**Visit note: rental group for spraying schools and contractors**

They hire out machines by the week and want a folding battery hexacopter for crop spraying. Most hirers are learners. Units are dropped hard, hosed off and thrown into vans. They and their partner depots would take 2,000 a year.

What they need:

- Carry 16 litres (16 kg) of liquid.
- Weigh 19.8 kg ready to fly with batteries, without liquid. Two people lift it.
- Fold by hand, without tools, to 1,200 x 1,100 mm and 600 mm high, standing on its own feet in the van.
- Open, the blade tips stay within the schools' round landing mats, 2.7 m across.
- Hover for 5 minutes with a full tank, with a fifth of the charge left.
- Lift at least 1.8 times its loaded weight, for gusts and clumsy recoveries.
- Empty the tank in 4 minutes. Hirers bring their own nozzle kits, which end in 8 mm hose. Many lessons are flown without a kit.
- Stand a 2 g landing with the tank full.
- Work from 0 to 40 °C in spray mist, and be rinsed with a garden hose afterwards.
- Let a broken blade be changed at the field's edge with hand tools.
- Take M4 screws for the depots' cameras and spreaders.
- Run from 12-cell, 44.4 V packs, which their chargers serve.

Works cost should be no more than 2,800 euros with batteries. They compare us with cheap imports, and said so twice.

Our side: the works mills, turns, routes, bends sheet, welds, prints and assembles. Regular suppliers cast, forge, extrude, stamp, and mould plastics and rubber by all the common methods. Circuit boards, motors and standard parts are bought in.

## Design

**1. What six rotors must lift**

I expect 22.6 kg dry with wiring, so I size for 38.6 kg loaded: 379 N, or 63 N per rotor. A full-throttle rotor gives about 0.077 x 1.2 x 66.7² x 0.762⁴ = 138 N at 4,000 rpm. Six give 828 N, 2.2 times the weight. That 138 N sizes every arm. A 2 g landing puts 189 N on each of four legs.

**2. Rotor size against the mat**

In a ring of six, the tips span three diameters plus two gaps. Propellers of 762 mm with 52 mm between discs span 2,390 mm, with the motors on an 814 mm radius. At 864 mm the span is 2,696 mm, which leaves a learner 2 mm on each side. At 560 mm, hover power rises by 762/560, or 1.36 times, and on my cautious power estimate the flight falls below 5 minutes.

**3. Folding sideways**

Rigid arms measure 1,720 mm across the motor mounts, too wide for the van. Arms that drop down are 480 mm long beyond the hinge, but hang only 410 mm above the floor. So each arm swings 116° about an upright pivot and snaps into a clip on its neighbour's hinge. With the blades laid back the machine measures 1,073 x 967 mm, and 511 mm to its antennas.

**4. A hinge that takes up its own wear**

Full thrust bends the hinge with 138 N x 434 mm = 60 N m. With a latch opposite the pivot, play over the 35 mm knuckle would appear about twelve times larger at the rotor. Instead, two half-pipe tongues close into one round, and a sleeve screws over them on an M46 x 3 thread and a cone. Turning it further takes up wear, and an O-ring brakes it. It leaves the thread after five turns, then slides clear.

Hinges and sleeves are PA6-GF30. Machined aluminium would be stiffer, but 18 such pieces per machine work against the price. The root tongue sees about 31 MPa at its thread if it carries the whole moment alone. That leaves out the thread's notch, damp and heat, so the nylon's life isn't shown. If it cracks in the fatigue test, the tongues must be thicker or aluminium.

**5. Arms and centre frame**

- **Root tube:** an aluminium octagon, 38 mm across flats with a 2.5 mm wall. It can't turn in its clamp. At the clamp's edge, 92 N m / 2,590 mm³ = 36 MPa.
- **Clamps:** extruded halves squeezed between two 2.5 mm plates by 24 M5 bolts. A one-piece moulded body would need a large tool, and a crash would scrap all of it. I estimate that full thrust needs 2.1 kN a bolt. M4 at 1.8 N m would pull 1.8 / (0.2 x 0.004) = 2.25 kN, a thin margin. M5 at 3.5 N m pull 3.5 / (0.2 x 0.005) = 3.5 kN; nuts and clamps need a load test.
- **Outer tube:** 30 x 1.5 mm. At the hinge barrel's mouth, 138 N x 374 mm / 912 mm³ = 57 MPa.

Main plates, outer tubes and legs are carbon-fibre epoxy. Phenolic laminate would be cheaper, but with a modulus of 7 GPa an arm's outer tube alone would bend about 11 mm in loaded hover. At a cautious 50 GPa it bends 11 x 7 / 50 = 1.5 mm. Glass cloth on the faces, and epoxy on cut edges and in holes, insulate the carbon from the aluminium against corrosion. They also part it from the distribution board's live joints, 4 mm above the lower plate, which are lacquered as well against a short circuit.

**6. Direct drive**

Hover needs about 2.5 N m per rotor, and the motor is rated at 2.5. It must pass a full-tank hover at 40 °C, or get a longer and heavier stator. Full thrust needs about 5.4 N m against a 6 N m peak. At 100 rpm/V the no-load speed is 4,440 rpm, so 4,000 is in reach without a gearbox if the packs hold their voltage. Two 6901 bearings carry the shaft, whose collar passes the thrust to the lower one.

The speed controller sits in the forged mount under each motor. It is potted in silicone, with a pad leading its heat into a ribbed cover. Three holes drain water off the potting.

Each blade turns on its own 6 mm steel bush and M4 bolt. It folds, gives way in a knock, and is replaced singly.

**7. Liquid between the legs**

A tank on the roof would put 16 kg above the frame. Slung between the legs, it keeps the liquid low and central, with the filler ahead of the body. The packs lie in a well on top and slide out rearward.

The tank is rotationally moulded HDPE, whose tool suits 2,000 a year. Brass M4 inserts are set with heat into 32 blind pockets, so no screw pierces the wall. Seventeen are spare, for cameras and spreaders.

A 5 L/min pump empties 16 litres in 3.2 minutes. It feeds a self-sealing tee for 8 mm hose. With no kit fitted, its 4 bar bypass takes the flow.

**8. Legs**

Four 20 x 2 mm carbon-fibre tubes splay 25° onto aluminium skids with foam cushions. If the skids slide freely and the tank lends no stiffness, a 2 g landing gives 189 N x 153 mm / 464 mm³ = 62 MPa at the socket.

**9. Current, and wires that fold**

Two 11 Ah packs in parallel feed a distribution board between the plates. Hover draws 6 x 17.5 + 2 = 107 A. Full thrust draws about 362 A for seconds, or 181 A through each plug, which bears 190 A at peak.

Arm leads run inside the tubes. Folded, they need 608 + 33 x 2.025 = 675 mm between their two rubber bungs. I give them 696 mm, with the slack lying as a loose coil in the bores. Antenna leads, the pump lead and the delivery hose run outside, tied or taped to arms and legs.

**Making**

- **Routed laminate:** main plates of carbon-fibre epoxy; deck, shelf and battery tray of phenolic. All are flat.
- **Cut from rolled laminate tube:** arm tubes and legs of carbon-fibre epoxy, masts of phenolic. One jig drills both ends of an arm tube, which sets the rotor upright.
- **Extruded 6063-T6:** root tubes, clamp halves, tank brackets. One section each, then sawn and drilled.
- **Forged 6061-T6:** motor mounts, caps, pod covers, bells, propeller hubs, leg sockets. They have draft, and only working faces, openings and holes are machined.
- **Other metal:** turned stator carriers; hardened and ground 420 shafts; blanked hub plates; skids cut from drawn tube.
- **Injection moulded:** ABS shells; PA6-GF30 hinges, sleeves, skid tees and blades; PA6 clips, mast parts and aerial clamps; PP caps; PC lenses. Hinge, sleeve and cap threads are cut afterwards, which avoids unscrewing cores.
- **Rubber, silicone and foam:** moulded collars; die-cut bungs, gaskets and pads; cut foam cushions.
- **Boards:** FR4.
- **Bought:** stators, magnet rings, bearings, packs, pump, fittings, flight electronics, fasteners.

**Assembly**

1. Set the leg sockets and lower plate in the lower shell, then add the board and lower clamp halves.
2. Add legs, brackets, skids and cushions.
3. Build each arm with its drive, thread the leads, fit the bungs and lay the arm in its clamp.
4. Add upper clamp halves, shelf, electronics, antennas and upper plate. Tighten the bolts.
5. Fit tray, outlet and pump to the tank, and hang it from below.
6. Close deck and canopy, fit propellers, strap in the packs and plug them last.

For a new blade, take off four hub screws and one blade bolt, and renew the threadlocker.

**Check against the brief**

- **16 litres:** about 16.7 by estimate; to be tested.
- **19.8 kg:** missed. I expect 22.6 kg, 14 per cent over. Two 8 Ah packs must save 4.8 x 6/22 = 1.3 kg, once hover measures under 16 x 0.8 x 60 / 5 = 154 A and the lift passes on them: at 25C each gives 8 x 25 = 200 A, and full thrust takes 181 A. Would the hirers accept the remaining 21.3 kg, plus what heavier leads add?
- **Folded size, without tools:** met, 1,073 x 967 x 511 mm against 1,200 x 1,100 x 600. The clips hold 1.7 times an arm's weight; whether that keeps arms folded when a machine is thrown into a van is to be tested.
- **Landing mat:** met, 2,390 mm of 2,700.
- **5 minutes' hover:** to be tested. 22 Ah x 0.8 / 107 A gives 9.9 minutes; at a cautious 7.9 kW it is 5.9. Each pack lead would then carry 89 A, though it bears about 68 A continuously. That need is missed, so hover current is measured first. Heavier leads and plugs must bear both that and the 181 A peak with reserve; their size, the board's holes for them and their bends past the legs have to be worked out.
- **1.8 times the weight:** 2.2 by estimate; to be tested.
- **Emptying in 4 minutes:** 3.2 at the pump's rating; to be tested with hirers' nozzles.
- **8 mm hose, 44.4 V packs, blade change:** met. The tee takes 8 mm hose, the packs have 12 cells, and hex keys and a 7 mm spanner free a blade.
- **2 g landing:** to be tested by drops.
- **0 to 40 °C, mist and rinsing:** to be tested, but not as drawn. The shell's floor is open round the leads in its 48 mm and two 20 mm cable ways, and round the four legs; the plugs inside aren't sealed. The ways need split bungs, the leg openings rubber seals, and the plugs sealing.
- **M4 points:** provided; the inserts' hold in polyethylene needs a pull test.
- **2,800 euros:** not costed. Pieces, assembly time and the tools' share at 2,000 a year must be added up before release. Nylon hinges and the rotationally moulded tank serve it. Carbon fibre in place of phenolic laminate works against it.

The main weak spot is the structure. I don't clear it for flight: arm stiffness and fatigue are unproven, and the carbon-fibre arms and nylon hinges still need a fatigue test. The motor's hover rating also has little in hand.

Still missing from the model that follows:

- **Holding up release:** heavier pack leads and plugs, the sealing of shell floor and electronics, the fatigue test of arms and hinges, the load test of nuts and clamps, the motor's heat test, the costing.
- **Holding it up unless the hirers accept the present weight:** smaller packs.

design.py (build123d, millimetres) builds the pieces and their assembly, and ends with product, the parts list, where each made piece names the folder of its shop programs. Its other words: bodies: what moves as one, the first standing still; joins: how the copies of a body hold; joints: a tree, each at 0 in the pose drawn; stops: copies that meet at the end of a range; followers: pushed along until they touch; order: each copy with the way it comes from, and how far; show: about six seconds of the product at work; limbs: a latch, tab or flap that bends as part of its piece; carries: the load of its use; yearly: how many are made in a year; spec: the ratings, loads, sizes and flows of such a product; drives: what moves each axis; tools: tool points with their payload; balances: it walks, flies, swims or balances; harnesses: wires and cables with their ends, holds and runs, cut to length. Part 1 of 4:

FILE: design.py
"""Folding six-rotor spraying drone with a 16 litre tank. The nose points to -y."""

import functools
import math

from build123d import *


# ---------------------------------------------------------------- layout
ARMS = 6
ARM_STEP = 360 / ARMS
ARM_Z = 410  # arm axes and shell seam above the floor
HINGE_R = 380
MOTOR_R = 814
PROP_ANGLES = [354, 52, 94, 176, 51, 302]
DRAFT = 1
LEAST_DRAFT = 0.6
FORGE_DRAFT = 3
CLEAR = {2.5: 2.9, 3: 3.4, 4: 4.5, 5: 5.5}  # clearance holes
TAPPING_CLEAR, TAPPING_PILOT = 3.2, 2.3  # for 2.9 thread-forming screws

# ---------------------------------------------------------------- centre frame
PLATE_T = 2.5
PLATE_GAP = 44
LOWER_Z = ARM_Z - PLATE_GAP / 2 - PLATE_T
UPPER_Z = ARM_Z + PLATE_GAP / 2
PLATE_HALF = [(27, -131), (47, -145), (102, -113), (123, -54), (149, -32),
              (149, 32), (123, 54), (102, 113), (47, 145), (27, 138)]
WELL_R, WELL_SIDE, WELL_WAIST = 77, 27, 73
CLAMP_R, CLAMP_L, CLAMP_W, CLAMP_WALL, CLAMP_SPLIT = 117, 64, 62, 1.6, 0.5
CLAMP_ROOF, CLAMP_WEB, CLAMP_WEB_Y = 3, 2.5, 22.5  # each bolt bears on a roof between the side wall and a web
BOLT_PITCH = 52
STOP_R = CLAMP_R - BOLT_PITCH / 2
DECK_T, DECK_R, DECK_SCREW_R = 1.5, 82, 104
DECK_SCREW_ANGLES = [30, 150, 210, 330]
DECK_SLOTS = [(x, y) for x in (-34, 34) for y in (-44, -32, 32, 44)]
DECK_SLOT = (24, 5)
SPARE_HOLES = [(x, y) for x in (-14, 14) for y in (98, 122)] + [(x, y) for x in (-104, 104) for y in (-60, 60)]
BOARD_R, BOARD_T = 52, 2  # distribution board
BOARD_HOLES = [(x, y) for x in (-39, 39) for y in (-22.5, 22.5)]
BOARD_LIFT, SHELF_LIFT, SHELF_T = 4, 14, 2
BOARD_Z = LOWER_Z + PLATE_T + BOARD_LIFT
SHELF_Z = BOARD_Z + BOARD_T + SHELF_LIFT
MODULE_Z = SHELF_Z + SHELF_T
MAIN_WAY_D, SIDE_WAY_D = 48, 20  # cable ways through plate and floor
SIDE_WAYS = [(61, -35), (-61, -35)]
NUT_HOLE, NUT_SHANK, NUT_H = {3: 4.2, 5: 6.9}, 1.5, 6  # broaching standoffs, whose knurl cuts into the laminate
BUS_VOLTS, HOVER_AMPS = 44.4, 17.5  # twelve cells; the current of one drive
PACK_PADS, PACK_HOLE = [(12, 9), (12, -9), (-12, 9), (-12, -9)], 4.5
CONTROLLER = (53, 40, 15)
POWER_MODULE, POWER_MODULE_Y = (40, 26, 13), 57
RECEIVER, RECEIVER_Y = (36, 18, 11), -61
# Sockets of the modules: plug, the way the side faces, place along it, height
CONTROLLER_SOCKETS = {
    **{f"motor {n}": ("Dupont 2", facing, along, 11) for facing, row in ((0, (6, 1, 2)), (180, (3, 4, 5))) for n, along in zip(row, (-12, 0, 12))},
    "antenna 1": ("JST GH 4", 0, -7, 5), "antenna 2": ("JST GH 4", 180, 7, 5), "supply": ("JST GH 6", 90, 16, 8),
    "lamp": ("JST GH 4", 90, -16, 8), "receiver": ("JST GH 3", -90, 16, 8), "pump": ("JST GH 3", -90, -16, 8)}
POWER_SOCKET, RECEIVER_SOCKET = ("JST GH 6", 180, 4, 7), ("JST GH 3", 0, 3, 6)
SOCKET_MOUTH = {"Dupont 2": (5.4, 2.8, 6), "JST GH 3": (5.3, 4.5, 3), "JST GH 4": (6.5, 4.5, 3), "JST GH 6": (9, 4.5, 3)}

# ---------------------------------------------------------------- shells (z from the seam)
SHELL_HALF = [(0, -188), (45, -154.2), (111, -116), (133, -52), (156, -36),
              (156, 36), (133, 52), (111, 116), (50, 151.3), (45, 165)]
SHELL_R, SHELL_TAIL = 156, 165
SHELL_DRAFT, SHELL_CORNER = 1.5, 7
CANOPY_WALL, SHELL_WALL, FLOOR_T = 2.4, 3, 2.4
SHELL_SIDE, SHELL_DEPTH, SHELL_CHAMFER = 37, 48, 20
LIP_H, SKIRT_T, LIP_PLAY, REBATE_BEVEL = 9, 1.2, 0.15, 0.8
ARM_HOLE_D = 48
# Crowns of the roof: x, y, top, radius along, radius across.
EAVES_CROWN, WING_CROWN, SPINE_CROWN = (0, 6, 53, 560, 560), (0, 4, 60, 430, 550), (0, -15, 73, 420, 440)
WING_HALF, WING_Z = [(96, -60), (118, -28), (118, 30), (93, 48), (70, 156)], 46  # half plan at a height
SPINE_HALF, SPINE_Z = [(71, -6), (31, 176)], 66
FLANK_LEAN = 28
# The creases that fan out from the nose and the front corners: front end, rear end, and the rise of the middle.
ROOF_CREASES = [((0, -196, 22), (0, 20, 88), 12), ((1, -196, 21.5), (24, 20, 79), 11), ((73, -147, 31), (72, 20, 72), 6),
                ((74, -146, 30.5), (90, 20, 56), 5), ((102, -129, 30), (119, 20, 59), 2), ((105, -127, 25), (131, 20, 35), 2)]
FAN_BACK = ((72, -6, 66), 40, 52)  # the facet that ends the fan: a point, the way it faces, and how far it looks up
INSIDE_R, CHEEK_EAVE = 1.3, (-130, -113)  # between walls, but for this span of y, where the creases run out
CANOPY_SCREWS = [(0, 0.55), (2, 0.55), (6, 0.45)]  # side of the plan, and how far along it
CANOPY_SCREW_Z = 4.5
SHELL_BOSSES = [(x, y) for x in (-18, 18) for y in (-120, 120)]
LAMP_Z, LAMP_WINDOW = -12, (28, 12)
LEG_NOTCH_X, LEG_NOTCH_W, LEG_NOTCH_R, SHUT_OFF = 87, 35.4, 4, 3.5

# ---------------------------------------------------------------- arms (x from the hinge face)
ROOT_AF, ROOT_WALL, ROOT_CORNER = 38, 2.5, 4
ROOT_SCREW = 2.5  # a full diameter of thread in the wall, tightened to 0.3 N m; the bore stays smooth for the leads
SOCKET_L, SOCKET_AF, SOCKET_END = 68, 45, 3
ROOT_START = CLAMP_R - CLAMP_L / 2
ROOT_L = HINGE_R - SOCKET_END - ROOT_START
SOCKET_SCREWS = [(x, turn) for x in (-56, -26) for turn in (0, 90, 180, 270)]
PIVOT_Y, PIVOT_D, KNUCKLE_R, FOLD = 33, 5.05, 7, 116
LUG_IN, LUG_OUT, LUG_REACH = 17.6, 24, 42
CLIP_AT, CLIP_REACH, CLIP_T, CLIP_SWING, CLIP_PIVOT_D = (-7, -30.5), 62, 10, 176, 4.2
CLIP_OUT = FOLD + 90 - ARM_STEP  # square to the folded arm that it takes
CLIP_CELLS = [[(-14.5, 4.5), (-5, 4.5), (-5, 15.8), (-10, 15.8), (-14.5, 14.4)], [(-24, 4.5), (-16.5, 4.5), (-16.5, 13.8), (-24, 11.6)]]
JAW_CELL = [(-54, 14.7), (-41, 11), (-27, 10), (-27, 12.8), (-41, 13.4), (-54, 17.1)]  # cored along the jaw's neutral axis
JAW_ROOT, JAW_BARB, JAW_FLEX = (-28, 10), 2.1, 3
JAW_SLOT = [(-26, 4.5), (-26, 8.6), (-30, 7.3), (-42, 8.8), (-54, 13), (-54, 4.5)]  # frees a jaw from the post that stops the arm
TUBE_D, TUBE_WALL = 30, 1.5
TUBE_START, TUBE_STOP = 3, 64  # from the hinge face, and short of the motor axis
TUBE_L = MOTOR_R - HINGE_R - TUBE_START - TUBE_STOP
BARREL_D, BARREL_L, BARREL_END_D, WAIST_D, TUBE_SEAT_D = 34.9, 60, 37.6, 36, 30.15
RIVET_D, RIVET_HOLE, RIVET_X, RIVET_TURNS = 3.2, 3.3, 31, (30, 90, 150)  # blind rivets through barrel and tube, under the sleeve
RIVET_L, RIVET_SET = 10, 8.5  # as bought, and with its tail set
SOCKET_RIM, SOCKET_BOSS_D = 0.8, 15
TONGUE_BORE, TONGUE_D, TONGUE_TIP_D = 35, 42, 40
TONGUE_FOOT_D, TONGUE_FOOT, TONGUE_CONE, TONGUE_END, TONGUE_BEVEL = 44.6, 7, 36, 44, 1.2
LOCK_D, LOCK_PITCH, LOCK_FROM, LOCK_TO = 46, 3, 12, 27  # M46 x 3, one helix over both halves
LOCK_CORING = 4  # a groove parts the arm half's threaded ridge into two ribs that don't sink
SLEEVE_D, SLEEVE_FROM, SLEEVE_TO, SLEEVE_RELIEF, SLEEVE_NECK, SLEEVE_LEAD_IN = 52, 9, 57, 33, 38, 1.5
BRAKE_X, BRAKE_BORE, BRAKE_CORD, BRAKE_GROOVE = 51, 37, 1.5, 2  # an O-ring, squeezed by a fifth, keeps the sleeve from shaking loose
SLEEVE_TURNS = 13
RUBBER_GRIP = 0.4  # on each side of a bung or collar
BUNG_T, BUNG_HOLE, BUNG_SLIT, ROOT_BUNG, POD_BUNG = 6, 8.6, 1, (112, 0, -7), (MOTOR_R - 88, 0, 5.5)
MAST_R, MAST_D, MAST_FOOT, MAST_TOP = 182, 12, 24, 86
PUCK_D, PUCK_H, PUCK_CROWN_D, PUCK_SKIRT, PUCK_LOBES, PUCK_NOTCH = 68, 15, 40, 3, 6, (22, 5)  # a notch: across and deep
HEAD_D, HEAD_T, HEAD_SOCKET = 44, 2, 12
MAST_L = MAST_TOP - HEAD_T - MAST_FOOT
PINCH_SLIT, PINCH_EAR = 2, 5  # gap between a clamp's ears, and each ear's outer face
FOOT_SCREW_Z = -28

# ---------------------------------------------------------------- drives (z from the arm axis)
POD_R, POD_DEPTH, POD_WALL, POD_DECK, COVER_INSET = 46, 21, 2.8, 3, 0.8
NECK_X, NECK_HALF, SADDLE_END, SADDLE_D, SADDLE_GAP = -64, 19, -98, 36, 1.2
SADDLE_SCREWS = [(x, y) for x in (-92, -72) for y in (-19.5, 19.5)]
SADDLE_BOSS, CAP_BOSS, SADDLE_STOCK = 9, 8, 1
KEY_X, KEY_Z, KEY_HOLE = -78, -20.5, 4.05  # an M4 screw's tip stands in a hole of the tube and clocks the pod
LEAD_WAY_X, LEAD_WAY, LEAD_WAY_DEPTH = -59, (18, 22), 3.5  # from the tube into the pod
COVER_SCREWS = [(x, y) for x in (-27.5, 27.5) for y in (-23, 23)]
CARRIER_SCREWS = [(x, y) for x in (-12.5, 12.5) for y in (-12.5, 12.5)]
PAD_T, PAD_SET, COVER_T, ESC_T, ESC_R = 3, 2.4, 2.2, 1.6, 41  # the pad is squeezed by a fifth
POTTING_Z, DRAIN_D, DRAIN_Z, DRAIN_BEARINGS = -6, 2.5, -4.7, (-110, 0, 110)  # water runs off the potting through the wall
LINK_CANS, LINK_CAN = [(11.2 * (k - 1.5), y) for y in (-26.5, 26.5) for k in range(4)], (10.3, 12.8)  # the bridge's capacitors
SOLDER_POCKET, SOLDER_DEPTH = 8, 1.2  # under the leads' joints, which then have 3.6 of room
COVER_Z = -POD_DEPTH - PAD_SET
LENS_X, LENS_D, LENS_H, LENS_WALL, LENS_RIM, LENS_HOLE = -44, 31, 13, 2, 1.5, 18
PHASE_X, PHASE_SLOT = 34.5, (24, 11)  # motor leads through the deck
PHASE_PITCH = 8
PHASE_PADS = [(PHASE_X, k * PHASE_PITCH) for k in (-1, 0, 1)]
SUPPLY_PADS, SIGNAL_PADS, LEAD_HOLE = [(-53, 3.5), (-53, -3.5)], [(-56.5, -8.5), (-54, -8.5)], 2.8
SHAFT_D, BEARING_D, BEARING_W = 12, 24, 6  # 6901-2RS C3 bearings
BEARING_PRESS, BEARING_SLIP, SPRING_GAP = 0.01, 0.01, 1  # each has one tight ring, and is pressed by that ring alone
CARRIER_D, CARRIER_FOOT_D, CARRIER_H, CARRIER_BORE, PILOT_D, PILOT_H = 44, 48, 23, 21, 28, 2
STATOR_D, STATOR_H, STATOR_Z, SLOTS, MAGNETS = 81, 18, 4, 36, 40
BAND_D, BAND_BORE, BAND_FROM, BAND_TO = 90, 86, 1, 27
BELL_TOP, BELL_SPIGOT_Z, NOSE_D, SPIGOT_D, SPIGOT_H = 39, 24.5, 15.5, 14, 2
NOSE_Z = CARRIER_H + SPRING_GAP  # the bell seats on the shaft's end, so that only the wave washer loads the balls
SHAFT_TOP, COLLAR_D, COLLAR_H, SHAFT_PLAY = 36, 15, 2, 0.03
VENTS, VENT_R, VENT = 6, 28, (14, 6)
HUB_SCREWS = [(x, y) for x in (-13.5, 13.5) for y in (-7.5, 7.5)]
HUB_L, HUB_W, HUB_LUG, HUB_STEP_X, HUB_PLATE_T = 104, 26, 4, 20, 3
FACE_STOCK = 1.2  # left on a forging where a face is milled
BLADE_PIVOT, BLADE_T, BLADE_HOLE, BLADE_SWING, WASHER_T = 38, 8, 6.2, 124, 0.8
BUSH_D, BUSH_HOLE, BUSH_L = 6, 6.1, 16  # a steel bush takes the blade's pull; shorter than the stack, it lets the nut set the friction
HUB_H = HUB_LUG + BLADE_T + 2 * WASHER_T
BOLT_WASHER = (9, 2.35, 0.8)  # ISO 7089 M4: across, wall, thickness
BLADE_Z = BELL_TOP + HUB_LUG + WASHER_T + BLADE_T / 2
# 30 inch blade: radius, leading edge, trailing edge, thickness, pitch angle, camber in per cent of the chord
BLADE_ROWS = [(47, 10, -10, 5.9, 0, 0), (62, 11, -11, 5.8, 5, 2), (82, 15, -21, 5.6, 13, 4), (105, 19, -34, 5.3, 16.5, 5.5),
              (135, 21, -38, 4.9, 15, 6), (180, 20, -35, 4.4, 12.5, 6), (235, 18, -30, 3.8, 10, 6), (290, 15, -23, 3.1, 8.5, 6),
              (340, 11, -17, 2.4, 7, 6), (368, 6, -14, 1.9, 6.5, 5), (381, -1, -13, 1.4, 6, 4)]

# ---------------------------------------------------------------- landing gear
SKID_X, SKID_L, CUSHION_D, CUSHION_WALL, CUSHION_L = 281, 584, 36, 9, 204
SKID_Z, SKID_CHAMFER = CUSHION_D / 2, 0.4
LEG_Y, LEG_D, LEG_WALL, SPLAY = 66, 20, 2, 25
LEG_RUN = (LOWER_Z - SKID_Z) / math.cos(math.radians(SPLAY))  # skid axis to plate
LEG_TOP_X = SKID_X - LEG_RUN * math.sin(math.radians(SPLAY))
LEG_SEAT, LEG_L = 12, 383
LEG_SOCKET_D, LEG_SOCKET_L, LEG_FLANGE_T = 26, 44, 6
LEG_SLIT_L, LEG_SLIT_X, LEG_SLIT_D = 30, -29.5, 80
LEG_BORE, LEG_LEAD_IN = 20.15, 0.7  # takes a tube 0.1 over size after anodising
LEG_SCREWS = [(-7, -18), (-7, 18), (-21, 0)]
LEG_PINCH = (-16.5, -37)
TEE_L, TEE_H, TEE_WALL, TEE_SPLIT, TEE_BOSS = 40, 46, 3, 0.4, 8
TEE_SCREW_Y, TEE_SCREW_Z = 15, (16, 39)
BRACKET_UP, BRACKET_L, BRACKET_BACK, BRACKET_FOOT_T = 221, 28, 23.5, 3.5
BRACKET_HOLE = 4.8  # ISO 273 coarse, for the scatter of the tank's inserts
BRACKET_W, BRACKET_SCREW_Y, BRACKET_PINCH_X, BRACKET_PINCH_Z = 47, 18, 16.5, (-7, 7)
AERIAL_UP, AERIAL_OFF, AERIAL_CLAMP_T = 339, 30, 8  # the whips hang a quarter wave off the front legs
AERIAL_D, AERIAL_L, AERIAL_STUD = 9, 80, 6
AERIAL_SOCKETS = [(x, 3, RECEIVER[2]) for x in (12, -12)]

# ---------------------------------------------------------------- tank (z from its waist)
TANK_Z, TANK_WALL, TANK_EDGE, RECESS_EDGE = 182, 3, 12, 6
TANK_TOP, TANK_FLOOR, WELL_Z, NOSE_TOP = 104, -86, 66, 86
# Sides: a point of the waist, the way the side faces, and its lean above the waist.
TANK_SIDES = [((184, 0), 0, SPLAY), ((184, 122), 45, 20), ((0, 196), 90, 9)]
TANK_UNDER_LEAN = 4
SHOULDER, SHOULDER_BLEND = ((184, -134, 0), -64, 10), 45
FILLER_Y, NOSE_R, NOSE_FLARE, NOSE_LEAN, NOSE_SLOPE = -243, 74, 6, 3, 7
# Facets underneath: a point, the way it faces, and how far it looks down.
KEEL, TAIL = ((0, -50, TANK_FLOOR), 90, -84), ((0, 195, -26), 90, -47)
BILGES = [((183, 0, -20), 0, -58), ((184, 122, -20), 45, -47), ((183, -134, -20), -43, -45)]
CHIN = [(-330, 57), (-233, 1), (-134, -92)]  # a hollow arc, seen from the side
WELL_HALF = [(84, -112), (84, 118), (230, 118), (230, 260)]
GROOVE = [(-110, -26), (16, -26), (16, 26), (-110, 26)]  # down the side, and along it
EDGE_NOTCH, EDGE_NOTCH_Z = [(150, -22), (210, -22), (210, 22), (150, 22)], -5  # under each bracket
CORNER_PANEL = [(-4, 14), (30, 14), (30, 44), (-22, 44)]
BACK_PANEL, BACK_PANEL_DEPTH = [(82, 2), (80, 34), (58, 54)], 1.5
TAIL_NOTCH = [(-15, -72), (15, -72), (15, -34), (-15, -34)]
PANEL_DEPTH, TAIL_NOTCH_DEPTH, TRAY_PAD = 3, 12, 1.5
INSERT_D, INSERT_L = 7, 8  # M4 inserts, set with heat into blind pockets instead of moulded in
POCKET_DEPTH, POCKET_LEAD_IN = 10, 1  # room under the insert for the melt that it pushes ahead
NECK_D, NECK_BORE, NECK_H, THREAD_PLAY = 107, 94, 36, 0.5  # the play is on each side
NECK_COLLAR_D, NECK_COLLAR_H, NECK_BLEND = 114, 14, 5
NECK_PITCH, NECK_RIDGE, NECK_TURNS = 6, 2, 1.25  # a coarse container thread
NECK_THREAD = (NECK_PITCH, NECK_RIDGE, NECK_TURNS)
THREAD_TIP, THREAD_GAP, THREAD_PHASE = 0.2, 0.4, 45  # the neck's crest and the cap's root in pitches; bearing of the start
CAP_D, CAP_H, CAP_T = 119, 24, 3
RELIEF_BEVEL = 1.5  # a cap's thread runs out blunt, not as a foil
SPONGE_T, SPONGE_SET = 3, 2  # about 100 N squeeze the filler's gasket by a third
GASKET_T, GASKET_SET, STRAINER_D, STRAINER_T, ELBOW_MOUTH = 2, 1.65, 24, 0.5, (0, 22, 8)
VALVE_STEM_D, VALVE_D = 2.5, 12
OUTLET_Y, OUTLET_D, OUTLET_BORE, OUTLET_H = -98, 32, 21, 16
OUTLET_PITCH, OUTLET_RIDGE, OUTLET_TURNS = 4, 1.5, 1.25
OUTLET_THREAD = (OUTLET_PITCH, OUTLET_RIDGE, OUTLET_TURNS)
OUTLET_CAP_D, OUTLET_CAP_H, OUTLET_CAP_T, ELBOW_THREAD, ELBOW_STUD = 42, 17, 4, 10, 8
ELBOW_SEAT = OUTLET_CAP_H - OUTLET_CAP_T + ELBOW_STUD
HOSE_TEE_AT, HOSE_TEE_D, HOSE_TEE_REACH, HOSE_TEE_HOLES = (-50, 105), 15, 24, [(-10, -10), (-10, 10)]
TRAY_T, TRAY_HALF = 2, [(80, -108), (80, 130), (36, 146), (24, 182)]
TRAY_SCREWS = [(-60, -100), (60, -100), (0, 160)]
TRAY_FLOAT, PUMP_FLOAT = 6, 3  # slots let the tank shrink more or less
TRAY_Z = TANK_Z + WELL_Z + TRAY_PAD
TRAY_VENTS, TRAY_VENT_PITCH, TRAY_VENT, TRAY_VENT_AT, TRAY_VENT_ANGLE = 10, 17, (50, 5), (34, -64), 30
PACK, PACK_Y, PACK_LEAD = (73, 212, 66), 14, (88, 55)
STRAP_W, STRAP_T, STRAP_Y = 20, 1.2, (-46, 74)
STRAP_SLOT_X, STRAP_SLOT = PACK[0] + 1, (STRAP_W + 6, 4)
TRAY_SLOTS = [(0, y) for y in (-46, -6, 34, 74)] + [(x, y) for x in (-STRAP_SLOT_X, STRAP_SLOT_X) for y in (-80, 14, 108)]
PUMP_Y, PUMP_FEET, PUMP_AXIS = 140, [(x, y) for x in (-32, 32) for y in (-25, 25)], 20
PUMP_PORTS, PUMP_SOCKET = [(x, -76, PUMP_AXIS + 7) for x in (-12, 12)], (28, 0, PUMP_AXIS)
PLUG_AT, PLUG_L, PLUG_PITCH, PLUG_HOOD = (168, 135, 278), 22, 12, 8


# ================================================================ drawing aids
def tan(degrees):
    return math.tan(math.radians(degrees))


def polar(radius, degrees):
    return (radius * math.cos(math.radians(degrees)), radius * math.sin(math.radians(degrees)))


def both_sides(half):
    """A whole outline from its +x half, which runs from nose to tail."""
    return half + [(-x, y) for x, y in reversed(half) if x]


def inset(points, by):
    """An anticlockwise polygon with each side moved inward."""
    corners, moved = [Vector(p) for p in points], []
    for k, corner in enumerate(corners):
        a, b = (corner - corners[k - 1]).normalized(), (corners[(k + 1) % len(corners)] - corner).normalized()
        shift = Vector(-a.Y - b.Y, a.X + b.X) * (by / (1 + a.dot(b)))
        moved.append((corner.X + shift.X, corner.Y + shift.Y))
    return moved


def outline(points, corner=0, plane=Plane.XY):
    """A polygon with rounded corners."""
    if sum(a[0] * b[1] - a[1] * b[0] for a, b in zip(points, points[1:] + points[:1])) < 0:
        points = points[::-1]
    with BuildSketch(plane) as sketch:
        Polygon(*points, align=None)
        if corner:
            fillet(sketch.vertices(), corner)
    return sketch.sketch


def octagon(flats, corner=0, plane=Plane.XY):
    return outline([polar(flats / 2 / math.cos(math.pi / 8), 22.5 + 45 * k) for k in range(8)], corner, plane)


def stepped(plan, corner, levels):
    """A solid through one plan, set in at each level (z, inset)."""
    with BuildPart() as solid:
        loft([outline(inset(plan, by), corner, Plane.XY.offset(z)).face() for z, by in levels], ruled=True)
    return solid.part


def turned(profile, axis=Axis.Z):
    """A solid of revolution from (radius, height) points."""
    points = profile if axis == Axis.Z else [(along, radius) for radius, along in profile]
    with BuildPart() as solid:
        revolve(outline(points, plane=Plane.XZ), axis)
    return solid.part


def peg(diameter, start, end, draft=DRAFT):
    """A drafted round boss or core along z, which narrows from start to end."""
    return turned([(0, start), (diameter / 2, start), (diameter / 2 - abs(end - start) * tan(draft), end), (0, end)])


def facet(point, facing, rise):
    """A plane that looks outward toward a bearing and an elevation; its x is level."""
    x, y = polar(math.cos(math.radians(rise)), facing)
    return Plane(point, x_dir=(*polar(1, facing + 90), 0), z_dir=(x, y, math.sin(math.radians(rise))))


def facet_pair(point, facing, rise):
    other = [facet((-point[0], *point[1:]), 180 - facing, rise)] if point[0] else []
    return [facet(point, facing, rise), *other]


def creases(solid):
    """The edges at which two faces meet at an angle."""
    faces = {}
    for face in solid.faces():
        for edge in face.edges():
            faces.setdefault(edge, []).append(face)
    return [e for e, f in faces.items() if len(f) == 2 and f[0].normal_at(e @ 0.5).dot(f[1].normal_at(e @ 0.5)) < 0.999]


UP = (Align.CENTER, Align.CENTER, Align.MIN)
DOWN = (Align.CENTER, Align.CENTER, Align.MAX)

# ================================================================ frames of the sub-assemblies
RADIALS = [Rot(0, 0, ARM_STEP * i) for i in range(ARMS)]
ROOTS = [turn * Pos(0, 0, ARM_Z) for turn in RADIALS]
HINGES = [root * Pos(HINGE_R, 0, 0) for root in ROOTS]
PODS = [root * Pos(MOTOR_R, 0, 0) for root in ROOTS]
ROTORS = [Pos(pod.position) * Rot(0, 0, angle) for pod, angle in zip(PODS, PROP_ANGLES)]
BLADE_SEATS = [Rot(0, 0, turn) * Pos(BLADE_PIVOT, 0, 0) for turn in (0, 180)]
MASTS = [ROOTS[i] * Pos(MAST_R, 0, 0) for i in (0, 3)]
SIDES = [Rot(0, 0, 0), Rot(0, 0, 180)]
LEGS = [side * Pos(SKID_X, y, SKID_Z) * Rot(0, -SPLAY, 0) for side in SIDES for y in (-LEG_Y, LEG_Y)]
TANK = Pos(0, 0, TANK_Z)
PUMP = facet(*KEEL).location * Pos(0, PUMP_Y, 0)

CLAMP_BOLTS = [turn * Pos(CLAMP_R + x * BOLT_PITCH / 2, y * BOLT_PITCH / 2) for turn in RADIALS for x in (-1, 1) for y in (-1, 1)]
LEG_BOLTS = [side * Pos(LEG_TOP_X + u, y + v) for side in SIDES for y in (-LEG_Y, LEG_Y) for u, v in LEG_SCREWS]
DECK_SCREWS = [polar(DECK_SCREW_R, angle) for angle in DECK_SCREW_ANGLES]


# ================================================================ centre frame
def make_lower_plate():
    with BuildPart() as plate:
        with BuildSketch():
            add(outline(both_sides(PLATE_HALF), 6))
            Circle(MAIN_WAY_D / 2, mode=Mode.SUBTRACT)
            for places, d in ((CLAMP_BOLTS, NUT_HOLE[5]), (BOARD_HOLES, NUT_HOLE[3]), (LEG_BOLTS, CLEAR[3]),
                              (SHELL_BOSSES, CLEAR[3]), (SIDE_WAYS, SIDE_WAY_D)):
                with Locations(*places):
                    Circle(d / 2, mode=Mode.SUBTRACT)
        extrude(amount=PLATE_T)
    return plate.part


def make_upper_plate():
    corners = [Pos(WELL_R, -WELL_SIDE), Pos(WELL_R, WELL_SIDE), Pos(*polar(WELL_WAIST, ARM_STEP / 2))]
    well = [tuple((turn * corner).position)[:2] for turn in RADIALS for corner in corners]
    with BuildPart() as plate:
        with BuildSketch():
            add(outline(both_sides(PLATE_HALF), 6))
            add(outline(well, 5), mode=Mode.SUBTRACT)
            with Locations(*CLAMP_BOLTS):
                Circle(CLEAR[5] / 2, mode=Mode.SUBTRACT)
            with PolarLocations(STOP_R, ARMS):  # room for the heads of the stop screws
                Circle(3.25, mode=Mode.SUBTRACT)
            with Locations(*DECK_SCREWS):
                Circle(NUT_HOLE[3] / 2, mode=Mode.SUBTRACT)
            with Locations(*SPARE_HOLES):
                Circle(CLEAR[3] / 2, mode=Mode.SUBTRACT)
        extrude(amount=PLATE_T)
    return plate.part


def make_deck():
    with BuildPart() as deck:
        with BuildSketch() as plan:
            Circle(DECK_R)
            for angle in DECK_SCREW_ANGLES[:2]:
                SlotCenterToCenter(2 * DECK_SCREW_R, 16, rotation=angle)
            fillet([v for v in plan.vertices() if abs(math.hypot(v.X, v.Y) - DECK_R) < 0.1 and abs(v.Y) > 1], 6)
            with Locations(*DECK_SCREWS):
                Circle(CLEAR[3] / 2, mode=Mode.SUBTRACT)
            with Locations(*DECK_SLOTS):
                SlotOverall(*DECK_SLOT, mode=Mode.SUBTRACT)
        extrude(amount=DECK_T)
    return deck.part


def make_shelf():
    """Carries the avionics over the distribution board."""
    half = [(20, -72), (20, -36), (45, -27), (45, 27), (21, 36), (21, 72)]
    with BuildPart() as shelf:
        with BuildSketch():
            add(outline(both_sides(half), 4))
            with Locations(*BOARD_HOLES):
                Circle(CLEAR[3] / 2, mode=Mode.SUBTRACT)
        extrude(amount=SHELF_T)
    return shelf.part


def root_clamp_section():
    flat, top, side = ROOT_AF / 2, PLATE_GAP / 2, CLAMP_W / 2
    inner = flat + CLAMP_WALL
    knee, ceiling = inner * tan(22.5), top - CLAMP_ROOF
    chamber = [(inner, CLAMP_SPLIT + CLAMP_WALL), (side - CLAMP_WALL, CLAMP_SPLIT + CLAMP_WALL),
               (side - CLAMP_WALL, ceiling), (inner + knee - ceiling, ceiling), (inner, knee)]
    web = [(inner, knee), (CLAMP_WEB_Y, ceiling), (CLAMP_WEB_Y - CLAMP_WEB, ceiling), (inner - CLAMP_WEB, knee)]
    with BuildSketch() as chambers:
        for hand in (1, -1):
            add(outline([(hand * x, y) for x, y in chamber]))
            add(outline([(hand * x, y) for x, y in web]), mode=Mode.SUBTRACT)
        fillet(chambers.vertices(), 1)
    with BuildSketch() as section:
        add(outline([(-side, CLAMP_SPLIT), (side, CLAMP_SPLIT), (side, top), (-side, top)], 1))
        add(octagon(ROOT_AF, ROOT_CORNER - 1), mode=Mode.SUBTRACT)
        add(chambers.sketch, mode=Mode.SUBTRACT)
    return section.sketch


def make_root_clamp():
    """Half of a clamp; the gap between two halves lets the plate bolts, tightened to 3.5 N m, squeeze the root."""
    with BuildPart() as clamp:
        extrude(Plane.YZ * root_clamp_section(), CLAMP_L / 2, both=True)
        with GridLocations(BOLT_PITCH, BOLT_PITCH, 2, 2):
            Hole(CLEAR[5] / 2)
        with Locations((STOP_R - CLAMP_R, 0)):
            Hole(CLEAR[ROOT_SCREW] / 2)
    return clamp.part


def make_distribution_board():
    with BuildPart() as board:
        with BuildSketch():
            RegularPolygon(BOARD_R, 2 * ARMS, major_radius=False, rotation=ARM_STEP / 4)
            with Locations(*BOARD_HOLES):
                Circle(1.6, mode=Mode.SUBTRACT)
            with Locations(*PACK_PADS):
                Circle(PACK_HOLE / 2, mode=Mode.SUBTRACT)
        extrude(amount=BOARD_T)
    return board.part


# ================================================================ shells
SHELL_PLAN = both_sides(SHELL_HALF)
SHELL_LEAN = tan(SHELL_DRAFT)


def canopy_screw_seats():
    seats = []
    for side, along in CANOPY_SCREWS:
        a, b = Vector(SHELL_HALF[side]), Vector(SHELL_HALF[side + 1])
        facing = math.degrees(math.atan2(b.Y - a.Y, b.X - a.X)) - 90
        seats += facet_pair(tuple(a + (b - a) * along), facing, SHELL_DRAFT)
    return [seat.location * Pos(0, CANOPY_SCREW_Z, 0) for seat in seats]


LAMP_SCREW = facet((0, SHELL_TAIL, 0), 90, SHELL_DRAFT).location * Pos(0, CANOPY_SCREW_Z, 0)
LAMP = facet((0, SHELL_TAIL - SHELL_WALL, 0), 90, -SHELL_DRAFT).location * Pos(0, LAMP_Z, 0)


def crown(x, y, top, along, across, wall):
    """A barrel about x, whose top is curved both ways."""
    reach = 185
    sag = across - wall - math.sqrt((across - wall) ** 2 - reach**2)
    with BuildPart() as barrel:
        with BuildSketch():
            with BuildLine():
                arc = ThreePointArc((-reach, along - wall - sag), (0, along - wall), (reach, along - wall - sag))
                Polyline(arc @ 1, (reach, 0), (-reach, 0), arc @ 0)
            make_face()
        revolve(axis=Axis.X, revolution_arc=180)
    return Pos(x, y, top - along) * barrel.part


def under_crease(front, rear, rise, hand, wall):
    """The upright section under one of the roof's creases."""
    a, b = (Vector(hand * x * (1 - wall / 200), y, z - 1.05 * wall) for x, y, z in (front, rear))
    with BuildLine() as section:
        ThreePointArc(a, (a + b) / 2 + Vector(0, 0, rise), b)
        Polyline(b, (b.X, b.Y, 5), (a.X, a.Y, 5), a)
    return Face(section.wire())


def roof_panel(half, level, wall):
    lean = math.radians(FLANK_LEAN)
    return stepped(both_sides(half), 0, [(z, (z - level) * math.tan(lean) + wall / math.cos(lean)) for z in (20, level + 15)])


@functools.cache
def canopy_form(wall=0):
    """The canopy's outside, or with a wall the room inside it."""
    fan = [under_crease(*crease, -1, wall) for crease in ROOF_CREASES[:0:-1]] + [under_crease(*crease, 1, wall) for crease in ROOF_CREASES]
    with BuildPart() as form:
        loft(fan, ruled=True)
        for plane in facet_pair(*FAN_BACK):
            split(bisect_by=plane.offset(-wall), keep=Keep.BOTTOM)
        add(roof_panel(SPINE_HALF, SPINE_Z, wall))
        add(crown(*SPINE_CROWN, wall), mode=Mode.INTERSECT)
        with BuildPart():
            add(roof_panel(WING_HALF, WING_Z, wall))
            add(crown(*WING_CROWN, wall), mode=Mode.INTERSECT)
        with BuildPart():
            Box(340, 400, 90, align=UP)
            add(crown(*EAVES_CROWN, wall), mode=Mode.INTERSECT)
        add(stepped(SHELL_PLAN, SHELL_CORNER, [(0, wall), (80, wall + 80 * SHELL_LEAN)]), mode=Mode.INTERSECT)
    return form.part


def canopy_room():
    """The room inside, rounded under the eaves."""
    with BuildPart() as room:
        add(canopy_form(CANOPY_WALL))
        walls = [edge for face in room.faces() if abs(face.normal_at().Z) < 2 * SHELL_LEAN for edge in face.edges()]
        eaves = [edge for edge in walls if walls.count(edge) == 1 and edge.center().Z > LIP_H]
        fillet([edge for edge in eaves if not CHEEK_EAVE[0] < edge.center().Y < CHEEK_EAVE[1]], INSIDE_R)
    return room.part


def canopy_rebate():
    """Room for the lower shell's lip, with a bevel in its corner."""
    levels = [(0, SKIRT_T), (LIP_H, SKIRT_T), (LIP_H + REBATE_BEVEL, SKIRT_T + REBATE_BEVEL)]
    return stepped(SHELL_PLAN, SHELL_CORNER, [(z, by + z * SHELL_LEAN) for z, by in levels])


def arm_holes(length=12):
    with BuildPart() as holes:
        with PolarLocations(SHELL_R - 6 + length / 2, ARMS):
            Cylinder(ARM_HOLE_D / 2, length, rotation=(0, 90, 0))
    return holes.part


def make_canopy(drilled=True):
    with BuildPart() as canopy:
        add(canopy_form())
        add(canopy_room(), mode=Mode.SUBTRACT)
        add(canopy_rebate(), mode=Mode.SUBTRACT)
        add(arm_holes(), mode=Mode.SUBTRACT)
        if drilled:
            with Locations(*canopy_screw_seats(), LAMP_SCREW):
                Cylinder(TAPPING_CLEAR / 2, 8, mode=Mode.SUBTRACT)
    return canopy.part


def lower_shell_form():
    side = SHELL_SIDE * SHELL_LEAN
    with BuildPart() as form:
        add(stepped(SHELL_PLAN, SHELL_CORNER, [(-SHELL_DEPTH, SHELL_CHAMFER), (-SHELL_SIDE, side), (0, 0)]))
    return form.part


def lower_shell_room():
    knee = SHELL_SIDE - 2
    return stepped(SHELL_PLAN, SHELL_CORNER, [(FLOOR_T - SHELL_DEPTH, SHELL_CHAMFER + 0.8),
                                              (-knee, SHELL_WALL + knee * SHELL_LEAN), (12, SHELL_WALL - 12 * SHELL_LEAN)])


def leg_notches():
    notch = [(LEG_NOTCH_X, -LEG_NOTCH_W / 2), (140, -LEG_NOTCH_W / 2 + 2), (140, LEG_NOTCH_W / 2), (LEG_NOTCH_X, LEG_NOTCH_W / 2)]
    with BuildPart() as notches:
        for hand in (1, -1):
            for end in (1, -1):
                plan = [(hand * x, end * (LEG_Y - 1 + y)) for x, y in notch]
                extrude(outline(plan, LEG_NOTCH_R, Plane.XY.offset(-SHELL_DEPTH - 1)), SHELL_DEPTH + 1.5 + LOWER_Z - ARM_Z, taper=SHUT_OFF)
    return notches.part


def make_lower_shell(drilled=True):
    lip = SKIRT_T + LIP_PLAY
    with BuildPart() as shell:
        add(lower_shell_form())
        with BuildPart():
            add(stepped(SHELL_PLAN, SHELL_CORNER, [(0, lip), (LIP_H, lip + LIP_H * SHELL_LEAN)]))
            for turn in RADIALS:  # the lip stops short of the collars
                gap = outline([(-27.5, 0), (27.5, 0), (28.5, 12), (-28.5, 12)], plane=Plane.YZ.offset(SHELL_R - 8))
                extrude(turn * gap, 9, mode=Mode.SUBTRACT)
        with BuildPart(mode=Mode.SUBTRACT) as room:
            add(lower_shell_room())
            for seat in canopy_screw_seats():  # posts for the canopy screws
                foot = Plane((seat.position.X, seat.position.Y, -SHELL_DEPTH), x_dir=Plane(seat).x_dir, z_dir=(0, 0, 1))
                with BuildSketch(foot):
                    RectangleRounded(7.4, 15, 1.5)
                extrude(amount=SHELL_DEPTH + LIP_H + 4, taper=LEAST_DRAFT, mode=Mode.SUBTRACT)
            fillet([edge for edge in creases(room.part) if edge.center().Z < LIP_H], INSIDE_R)
        with Locations(*SHELL_BOSSES):
            add(peg(6.8, 1 - SHELL_DEPTH, LOWER_Z - ARM_Z))
            add(peg(TAPPING_PILOT, LOWER_Z - ARM_Z, LOWER_Z - ARM_Z - 12, 0), mode=Mode.SUBTRACT)
        fillet([edge for edge in shell.edges() if edge.is_closed and edge.center().Z < FLOOR_T + 0.1 - SHELL_DEPTH], INSIDE_R)
        add(arm_holes(), mode=Mode.SUBTRACT)
        add(leg_notches(), mode=Mode.SUBTRACT)
        with BuildSketch(Plane.XY.offset(-SHELL_DEPTH)):
            Circle(MAIN_WAY_D / 2 + 2)
            with Locations(*SIDE_WAYS):
                Circle(SIDE_WAY_D / 2 + 2)
            with Locations(HOSE_TEE_AT):  # for the hose tee's screws
                with Locations(*HOSE_TEE_HOLES):
                    Circle(CLEAR[3] / 2)
        extrude(amount=FLOOR_T, mode=Mode.SUBTRACT)
        with BuildSketch(Plane(LAMP)):
            SlotOverall(*LAMP_WINDOW)
        extrude(amount=5, both=True, mode=Mode.SUBTRACT)
        if drilled:
            with Locations(*canopy_screw_seats()):
                Cylinder(TAPPING_PILOT / 2, 18, mode=Mode.SUBTRACT)
            with Locations(LAMP_SCREW):
                Cylinder(TAPPING_CLEAR / 2, 10, mode=Mode.SUBTRACT)
    return shell.part


def make_collar():
    """Rubber ring round a root; its groove is trapped between canopy and lower shell."""
    neck = ARM_HOLE_D / 2
    profile = [(0, -6.5), (26, -6.5), (26, -3.8), (neck, -3.8), (neck, 0.1), (27.5, 0.1), (27.5, 2), (26, 4), (23, 5.5), (0, 5.5)]
    with BuildPart() as collar:
        add(turned(profile, Axis.X))
        extrude(octagon(ROOT_AF - 2 * RUBBER_GRIP, ROOT_CORNER, Plane.YZ), 7, both=True, mode=Mode.SUBTRACT)
    return collar.part


# ================================================================ arms
def root_bore(grow=0):
    return octagon(ROOT_AF - 2 * (ROOT_WALL - grow), ROOT_CORNER + grow)


def root_tube_section():
    with BuildSketch() as section:
        add(octagon(ROOT_AF, ROOT_CORNER))
        add(root_bore(), mode=Mode.SUBTRACT)
    return section.sketch


ROOT_HOLES = [Pos(HINGE_R - ROOT_START + x, 0, 0) * Rot(turn, 0, 0) * Pos(0, 0, ROOT_AF / 2)
              for x, turn in [*SOCKET_SCREWS, (STOP_R - HINGE_R, 0)]]


def make_root_tube():
    with BuildPart() as tube:
        extrude(Plane.YZ * root_tube_section(), ROOT_L)
        with Locations(*ROOT_HOLES):  # M2.5
            Cylinder(ROOT_SCREW / 2, ROOT_WALL, align=DOWN, mode=Mode.SUBTRACT)
    return tube.part


def tongue_outline(waist):
    """Outside of the two tongues that the sleeve closes: thread, waist, cone and bevel."""
    land, crest, tip = TONGUE_D / 2, LOCK_D / 2, TONGUE_TIP_D / 2
    points = [(land, LOCK_FROM), (crest, LOCK_FROM + 2), (crest, LOCK_TO - 2), (land, LOCK_TO), (waist, LOCK_TO + 0.3), (waist, TONGUE_CONE - 1.3),
              (land, TONGUE_CONE - 1), (land, TONGUE_CONE), (tip + TONGUE_BEVEL / 8, TONGUE_END - TONGUE_BEVEL), (tip - TONGUE_BEVEL, TONGUE_END)]
    return points + [(0, TONGUE_END)]


RIVETS = [Pos(RIVET_X, 0, 0) * Rot(-turn, 0, 0) * Pos(0, 0, WAIST_D / 2) for turn in RIVET_TURNS]


def lug_face(y):
    """Height of a lug's drafted outer face."""
    return LUG_OUT - abs(y) * tan(LEAST_DRAFT)


def lug_gap(y):
    """Height of a lug's drafted inner face."""
    return LUG_IN + abs(y) * tan(LEAST_DRAFT)


def hinge_root_cores():
    """What the top slide forms: pockets between the lug's ribs, and the holes."""
    pockets = [[(-17, 37), (-17, 31.5), (-7.5, 33.5), (-7.5, 37)], [(-17, 29), (-17, 22), (-14.5, 20), (-6.5, 28.5), (-7.5, 31)],
               [(-12, 18.5), (-9.5, 16), (-3.5, 16), (-2, 25.5), (-4.5, 26.5)], [(-1, 16), (4.5, 16), (4.5, 26.5), (0.5, 25.5)],
               [(-17.5, 7), (-3.5, 7), (-3.5, 14), (-10.5, 14), (-17.5, 19)], [(-1, 1), (4.5, 1), (4.5, 14), (-1, 14)],
               [(-1, -19), (4.5, -14), (4.5, -1), (-1, -1)], [(-10.5, -25), (-3.5, -25), (-3.5, -7), (-10.5, -7)]]
    with BuildPart() as cores:
        for pocket in pockets:
            extrude(outline(pocket, 0.8, Plane.XY.offset(LUG_OUT - 3)), 20)
        with BuildSketch(Plane.XY.offset(LUG_IN - 0.5)):
            with Locations((0, PIVOT_Y)):
                Circle(PIVOT_D / 2)
            with Locations(CLIP_AT):
                Circle(CLIP_PIVOT_D / 2)
            with Locations(*[(x, 0) for x, turn in SOCKET_SCREWS if turn == 0]):
                Circle(CLEAR[ROOT_SCREW] / 2)
        extrude(amount=24)
    return cores.part


def hinge_root_socket():
    """Seat for the root tube, and the cable way behind it."""
    depth = SOCKET_L - SOCKET_END
    with BuildPart() as socket:
        extrude(octagon(ROOT_AF + 2 * depth * tan(LEAST_DRAFT), ROOT_CORNER, Plane.YZ.offset(-SOCKET_L)), depth, taper=LEAST_DRAFT)
        add(turned([(0, -SOCKET_END), (15.6, -SOCKET_END), (15.5, 0.5), (0, 0.5)], Axis.X))
    return socket.part


def make_hinge_root():
    flat, side = SOCKET_AF / 2, SOCKET_AF / 2 * tan(22.5)
    eave = flat - side * tan(DRAFT)
    section = both_sides([(0, -flat), (side, -eave), (flat, -side), (flat, side), (side, eave), (0, flat)])
    lug_plan = [(-12.5, -36), (-1.5, -36), (-1, -24), (6.5, -16), (7, 0), (6.5, 40), (-19.5, 40), (-20, 20), (-20.5, 0), (-13, -12)]
    lug_side = [(y, lug_gap(y)) for y in (-LUG_REACH, 0, LUG_REACH)] + [(y, lug_face(y)) for y in (LUG_REACH, 0, -LUG_REACH)]
    with BuildPart() as half:
        with BuildSketch(Plane.YZ.offset(-SOCKET_L)) as socket:
            add(outline(section))
            fillet([v for v in socket.vertices() if abs(v.X) > 1], 8)
        extrude(amount=SOCKET_L + 1)
        with BuildSketch(Plane.YZ.offset(-SOCKET_L)):  # rim round the mouth
            add(socket.sketch_local)
            offset(amount=SOCKET_RIM)
        extrude(amount=3)
        for flip in (1, -1):  # round pads between the screws
            with Locations((sum(x for x, _ in SOCKET_SCREWS) / len(SOCKET_SCREWS), 0)):
                add(peg(SOCKET_BOSS_D, flip * (flat - 1), flip * (flat + SOCKET_RIM), 10))
        split(bisect_by=facet((0, 0, 0), LEAST_DRAFT, 0), keep=Keep.BOTTOM)
        with BuildPart():
            add(turned([(0, -1), (TONGUE_FOOT_D / 2, -1), (TONGUE_FOOT_D / 2, TONGUE_FOOT + 0.5), *tongue_outline(TONGUE_D / 2)], Axis.X))
            Cylinder(TONGUE_BORE / 2, 2 * TONGUE_END, rotation=(0, 90, 0), mode=Mode.SUBTRACT)
            split(bisect_by=Plane.XZ, keep=Keep.TOP)
        for flip in (1, -1):  # lugs for the pivot and the clip
            with BuildPart():
                with BuildSketch() as plan:
                    add(outline(lug_plan))
                    fillet([v for v in plan.vertices() if abs(v.Y) > 30], 5)
                extrude(amount=flip * LUG_OUT)
                extrude(outline([(y, flip * z) for y, z in lug_side], plane=Plane.YZ), 30, both=True, mode=Mode.INTERSECT)
        add(hinge_root_socket(), mode=Mode.SUBTRACT)
        add(hinge_root_cores(), mode=Mode.SUBTRACT)
        add(hinge_root_cores().mirror(Plane.XY), mode=Mode.SUBTRACT)
        with Locations(*[(x, 0) for x, turn in SOCKET_SCREWS if turn == 90]):
            Cylinder(CLEAR[ROOT_SCREW] / 2, SOCKET_AF, rotation=(90, 0, 0), mode=Mode.SUBTRACT)
    return half.part


def hinge_arm_bore(bored):
    """Moulded with draft, then bored parallel, which also bares the fibres for the epoxy."""
    mouth = TUBE_SEAT_D / 2 if bored else TUBE_D / 2 - 0.05
    seat = mouth if bored else mouth - (BARREL_L - TUBE_START) * tan(LEAST_DRAFT)
    lead_in = [(mouth, BARREL_L - 0.5), (mouth + 0.5, BARREL_L)] if bored else [(mouth, BARREL_L)]
    return turned([(0, 0), (13.5, 0), (13.6, TUBE_START), (seat, TUBE_START), *lead_in, (0, BARREL_L)], Axis.X)

def make_hinge_arm(drilled=True):
    face = 0.2  # it butts on the root half's drafted face, opposite the pivot
    barrel, end = BARREL_D / 2, BARREL_END_D / 2
    with BuildPart() as half:
        add(turned([(0, LOCK_FROM - 1), *tongue_outline(WAIST_D / 2)], Axis.X))
        extrude(outline([(0.2, 0), (0.7, 25), (25, 25), (25, -25), (0.7, -25)], plane=Plane.YZ), BARREL_L, mode=Mode.INTERSECT)
        with Locations(((LOCK_FROM + LOCK_TO) / 2, 0)):
            flank = [(WAIST_D / 2, LOCK_CORING / 2), (LOCK_D / 2 + 1, LOCK_CORING / 2 + 0.8)]
            add(turned(flank + [(r, -x) for r, x in reversed(flank)], Axis.X), mode=Mode.SUBTRACT)
        add(turned([(0, face), (barrel, face), (barrel, TONGUE_END + 1), (end, TONGUE_END + 2.5), (end, BARREL_L - 2), (end - 0.8, BARREL_L), (0, BARREL_L)], Axis.X))
        with BuildSketch():  # web and knuckle
            add(outline([(0.3, 6), (7, 6), (5.3, PIVOT_Y), (0.3, PIVOT_Y)]))
            with Locations((0, PIVOT_Y)):
                Circle(KNUCKLE_R)
            with Locations((0, PIVOT_Y + KNUCKLE_R)):  # flat for the gate
                Rectangle(KNUCKLE_R, 0.6, mode=Mode.SUBTRACT)
        extrude(amount=LUG_IN, taper=DRAFT, both=True)
        add(hinge_arm_bore(drilled), mode=Mode.SUBTRACT)
        if drilled:
            with Locations(*RIVETS):
                Cylinder(RIVET_HOLE / 2, 8, mode=Mode.SUBTRACT)
        with Locations((0, PIVOT_Y)):
            if drilled:
                Hole(PIVOT_D / 2)
            else:
                add([peg(PIVOT_D - 0.3, end, 0) for end in (LUG_IN, -LUG_IN)], mode=Mode.SUBTRACT)
    return half.part


def sleeve_form():
    r = SLEEVE_D / 2
    with BuildPart() as form:
        add(turned([(0, SLEEVE_FROM), (r, SLEEVE_FROM), (r - 0.6, 39), (22.6, 46), (22.2, SLEEVE_TO - 1), (21.2, SLEEVE_TO), (0, SLEEVE_TO)]))
        with PolarLocations(r + 0.7, 24):  # flutes
            add(peg(4, 46, SLEEVE_FROM + 4), mode=Mode.SUBTRACT)
    return form.part


def make_lock_sleeve():
    """Its cone closes the tongues at their tips, and its thread's flanks close them beside the hinge."""
    crest, land, neck = LOCK_D / 2, TONGUE_D / 2, SLEEVE_NECK / 2
    bore = [(0, SLEEVE_FROM), (crest + SLEEVE_LEAD_IN, SLEEVE_FROM), (crest, SLEEVE_FROM + SLEEVE_LEAD_IN), (crest, LOCK_TO), (crest + 0.2, LOCK_TO),
            (crest + 0.2, SLEEVE_RELIEF), (land + 0.375, SLEEVE_RELIEF), (TONGUE_TIP_D / 2 - 0.25, TONGUE_END + 2), (neck, TONGUE_END + 3),
            (neck, SLEEVE_TO), (0, SLEEVE_TO)]
    with BuildPart() as sleeve:
        add(sleeve_form())
        add(turned(bore), mode=Mode.SUBTRACT)
        with Locations((0, 0, BRAKE_X)):
            Cylinder(BRAKE_BORE / 2 + BRAKE_CORD, BRAKE_GROOVE, mode=Mode.SUBTRACT)
    return sleeve.part


def make_stowage_clip():
    """Swings out and snaps over the neighbouring arm when that is folded; its 7 mm jaws hold about 27 N, 1.7 times the arm's weight."""
    top = lug_gap(abs(CLIP_AT[1]) - CLIP_T / 2) + 0.05
    side = [(0, top), (-10, top), (-30, 14.5), (-40, 15.5), (-57, 19.8), (-66, 19.6), (-74, 17.5), (-84, 20), (-85, 17), (-73, TUBE_D / 2 - JAW_BARB)]
    with BuildPart() as clip:
        with BuildSketch(Plane.XZ):
            add(outline(side + [(x, -z) for x, z in reversed(side)]))
            with Locations((-CLIP_REACH, 0)):
                Circle(TUBE_D / 2 + 0.1, mode=Mode.SUBTRACT)
            with Locations((-CLIP_REACH - 10, 0)):
                Rectangle(20, TUBE_D - 2 * JAW_BARB, mode=Mode.SUBTRACT)
            for flip in (1, -1):
                add(outline([(x, flip * z) for x, z in JAW_SLOT], 1.2), mode=Mode.SUBTRACT)
        extrude(amount=CLIP_T / 2, taper=LEAST_DRAFT, both=True)
        with BuildPart():
            Cylinder(CLIP_T / 2 - 0.1, 2 * top)
            crest = top - 0.1
            extrude(outline(both_sides([(0, -crest), (6, 0.1 - crest), (6, crest - 0.1), (0, crest)]), plane=Plane.YZ), 6, both=True, mode=Mode.INTERSECT)
        with BuildSketch(mode=Mode.PRIVATE) as waffle:
            for flip in (1, -1):
                for cell in [*CLIP_CELLS, JAW_CELL]:
                    add(outline([(x, flip * z) for x, z in cell]))
            with Locations((-25, 0)):
                with GridLocations(9.5, 1, 4, 1):
                    Rectangle(7.5, 5.4)
        for face in (Plane.XZ, Plane.XZ.rotated((180, 0, 0))):
            extrude(face.offset(-CLIP_T / 2) * waffle.sketch, 3.7, dir=face.z_dir, taper=2, mode=Mode.SUBTRACT)
        Hole(CLIP_PIVOT_D / 2)
    return clip.part


def plain_tube(diameter, wall, length):
    with BuildPart() as tube:
        with BuildSketch():
            Circle(diameter / 2)
            Circle(diameter / 2 - wall, mode=Mode.SUBTRACT)
        extrude(amount=length)
    return tube.part


TUBE_AT = Pos(TUBE_START, 0, 0) * Rot(0, 90, 0)
TUBE_HOLES = [(TUBE_AT.inverse() * seat, RIVET_HOLE) for seat in RIVETS]
TUBE_HOLES += [(TUBE_AT.inverse() * Pos(MOTOR_R - HINGE_R + KEY_X, 0, -BARREL_D / 2) * Rot(180, 0, 0), KEY_HOLE)]


def make_arm_tube():
    """One jig drills the holes at both ends, so that they set the rotor's axis parallel to the pivot."""
    with BuildPart() as tube:
        add(plain_tube(TUBE_D, TUBE_WALL, TUBE_L))
        for seat, d in TUBE_HOLES:
            with Locations(seat):
                Cylinder(d / 2, 12, mode=Mode.SUBTRACT)
    return tube.part


def bung(plan, height):
    """A slit rubber disc, opened over the threaded leads; it grips them, so that the fold doesn't pull on their ends."""
    with BuildPart() as disc:
        with BuildSketch():
            add(plan)
            with Locations((0, height)):
                Circle(BUNG_HOLE / 2, mode=Mode.SUBTRACT)
            with Locations((0, 3 * height)):
                Rectangle(BUNG_SLIT, 4 * abs(height), mode=Mode.SUBTRACT)
        extrude(amount=BUNG_T)
    return disc.part


def make_root_bung():
    return bung(root_bore(RUBBER_GRIP), ROOT_BUNG[2])


def make_pod_bung():
    return bung(Circle(TUBE_D / 2 - TUBE_WALL + RUBBER_GRIP), POD_BUNG[2])


def make_mast():
    return plain_tube(MAST_D, TUBE_WALL, MAST_L)


def make_mast_head():
    """The plate on a mast to which the antenna is taped; z = 0 is its top."""
    foot = -HEAD_T - HEAD_SOCKET
    with BuildPart() as head:
        add(peg(HEAD_D, 0, -HEAD_T))
        add(peg(MAST_D + 2 * HEAD_T + 0.4, -HEAD_T, foot))
        fillet(head.edges().filter_by(GeomType.CIRCLE).group_by(Axis.Z)[1].sort_by(SortBy.RADIUS)[0], INSIDE_R)
        add(peg(MAST_D + 0.4, foot, -HEAD_T, LEAST_DRAFT), mode=Mode.SUBTRACT)
    return head.part


def mast_socket():
    return peg(MAST_D + 0.4, MAST_FOOT + 15, MAST_FOOT, LEAST_DRAFT)


def make_mast_foot():
    with BuildPart() as foot:
        with BuildSketch(Plane.YZ):
            add(octagon(ROOT_AF + 7, 7))
            with Locations((0, FOOT_SCREW_Z + 2)):
                Rectangle(2 * PINCH_EAR, 14)
        extrude(amount=11, taper=LEAST_DRAFT, both=True)
        with Locations((0, 0, ROOT_AF / 2)):
            Cylinder(MAST_D / 2 + 3, MAST_FOOT + 15 - ROOT_AF / 2, align=UP)
        flare = 2 * 11 * tan(LEAST_DRAFT)
        for end in (Plane.YZ, Plane.YZ.rotated((0, 0, 180))):
            with BuildSketch(end.offset(-11)):
                add(octagon(ROOT_AF + flare, ROOT_CORNER))
                with Locations((0, FOOT_SCREW_Z)):
                    Rectangle(PINCH_SLIT + flare, 22)
            extrude(amount=11, taper=LEAST_DRAFT, mode=Mode.SUBTRACT)
        add(mast_socket(), mode=Mode.SUBTRACT)
        with Locations((0, 0, FOOT_SCREW_Z)):
            Cylinder(CLEAR[3] / 2, 20, rotation=(90, 0, 0), mode=Mode.SUBTRACT)
    return foot.part


# ================================================================ drives
def pod_plan(less=0, plane=Plane.XY):
    """The teardrop outline of a motor pod."""
    with BuildSketch(plane) as plan:
        Circle(POD_R - less)
        add(outline(inset([(NECK_X, -NECK_HALF), (-10, -NECK_HALF - 16), (-10, NECK_HALF + 16), (NECK_X, NECK_HALF)], less)))
        fillet([v for v in plan.vertices() if NECK_X + 10 < v.X < -10], 20 + less)
        fillet([v for v in plan.vertices() if v.X < NECK_X + less + 1], 7 - less)
    return plan.sketch


def saddle_bore(hood=False, bored=False):
    """Seat for the 30 mm arm tube and its shoulder; under the cap's hood the cable way goes on."""
    r, shoulder = TUBE_D / 2, 0.3 - TUBE_STOP
    forged = r - SADDLE_STOCK
    behind = [(r - 3, shoulder), (r - 3.5, -51), (0, -50)] if hood else [(r - 3, shoulder), (0, shoulder + 1)]
    wall = [(r, SADDLE_END + 0.5), (r, -TUBE_STOP)] if bored else [(forged, SADDLE_END + 0.5 + SADDLE_STOCK)]
    return turned([(0, SADDLE_END), (r + 0.5, SADDLE_END), *wall, (forged, -TUBE_STOP), *behind], Axis.X)


DRAINS = [facet((*polar(POD_R, bearing), DRAIN_Z), bearing, 0).location for bearing in DRAIN_BEARINGS]


def deck_openings():
    with BuildSketch() as openings:
        Circle(PILOT_D / 2 + 0.05)
        with Locations((PHASE_X, 0)):
            SlotOverall(*PHASE_SLOT, rotation=90)
    return openings.sketch


def lead_way():
    with BuildSketch() as pocket:
        with Locations((LEAD_WAY_X, 0)):
            RectangleRounded(*LEAD_WAY, 4.5)
    return pocket.sketch
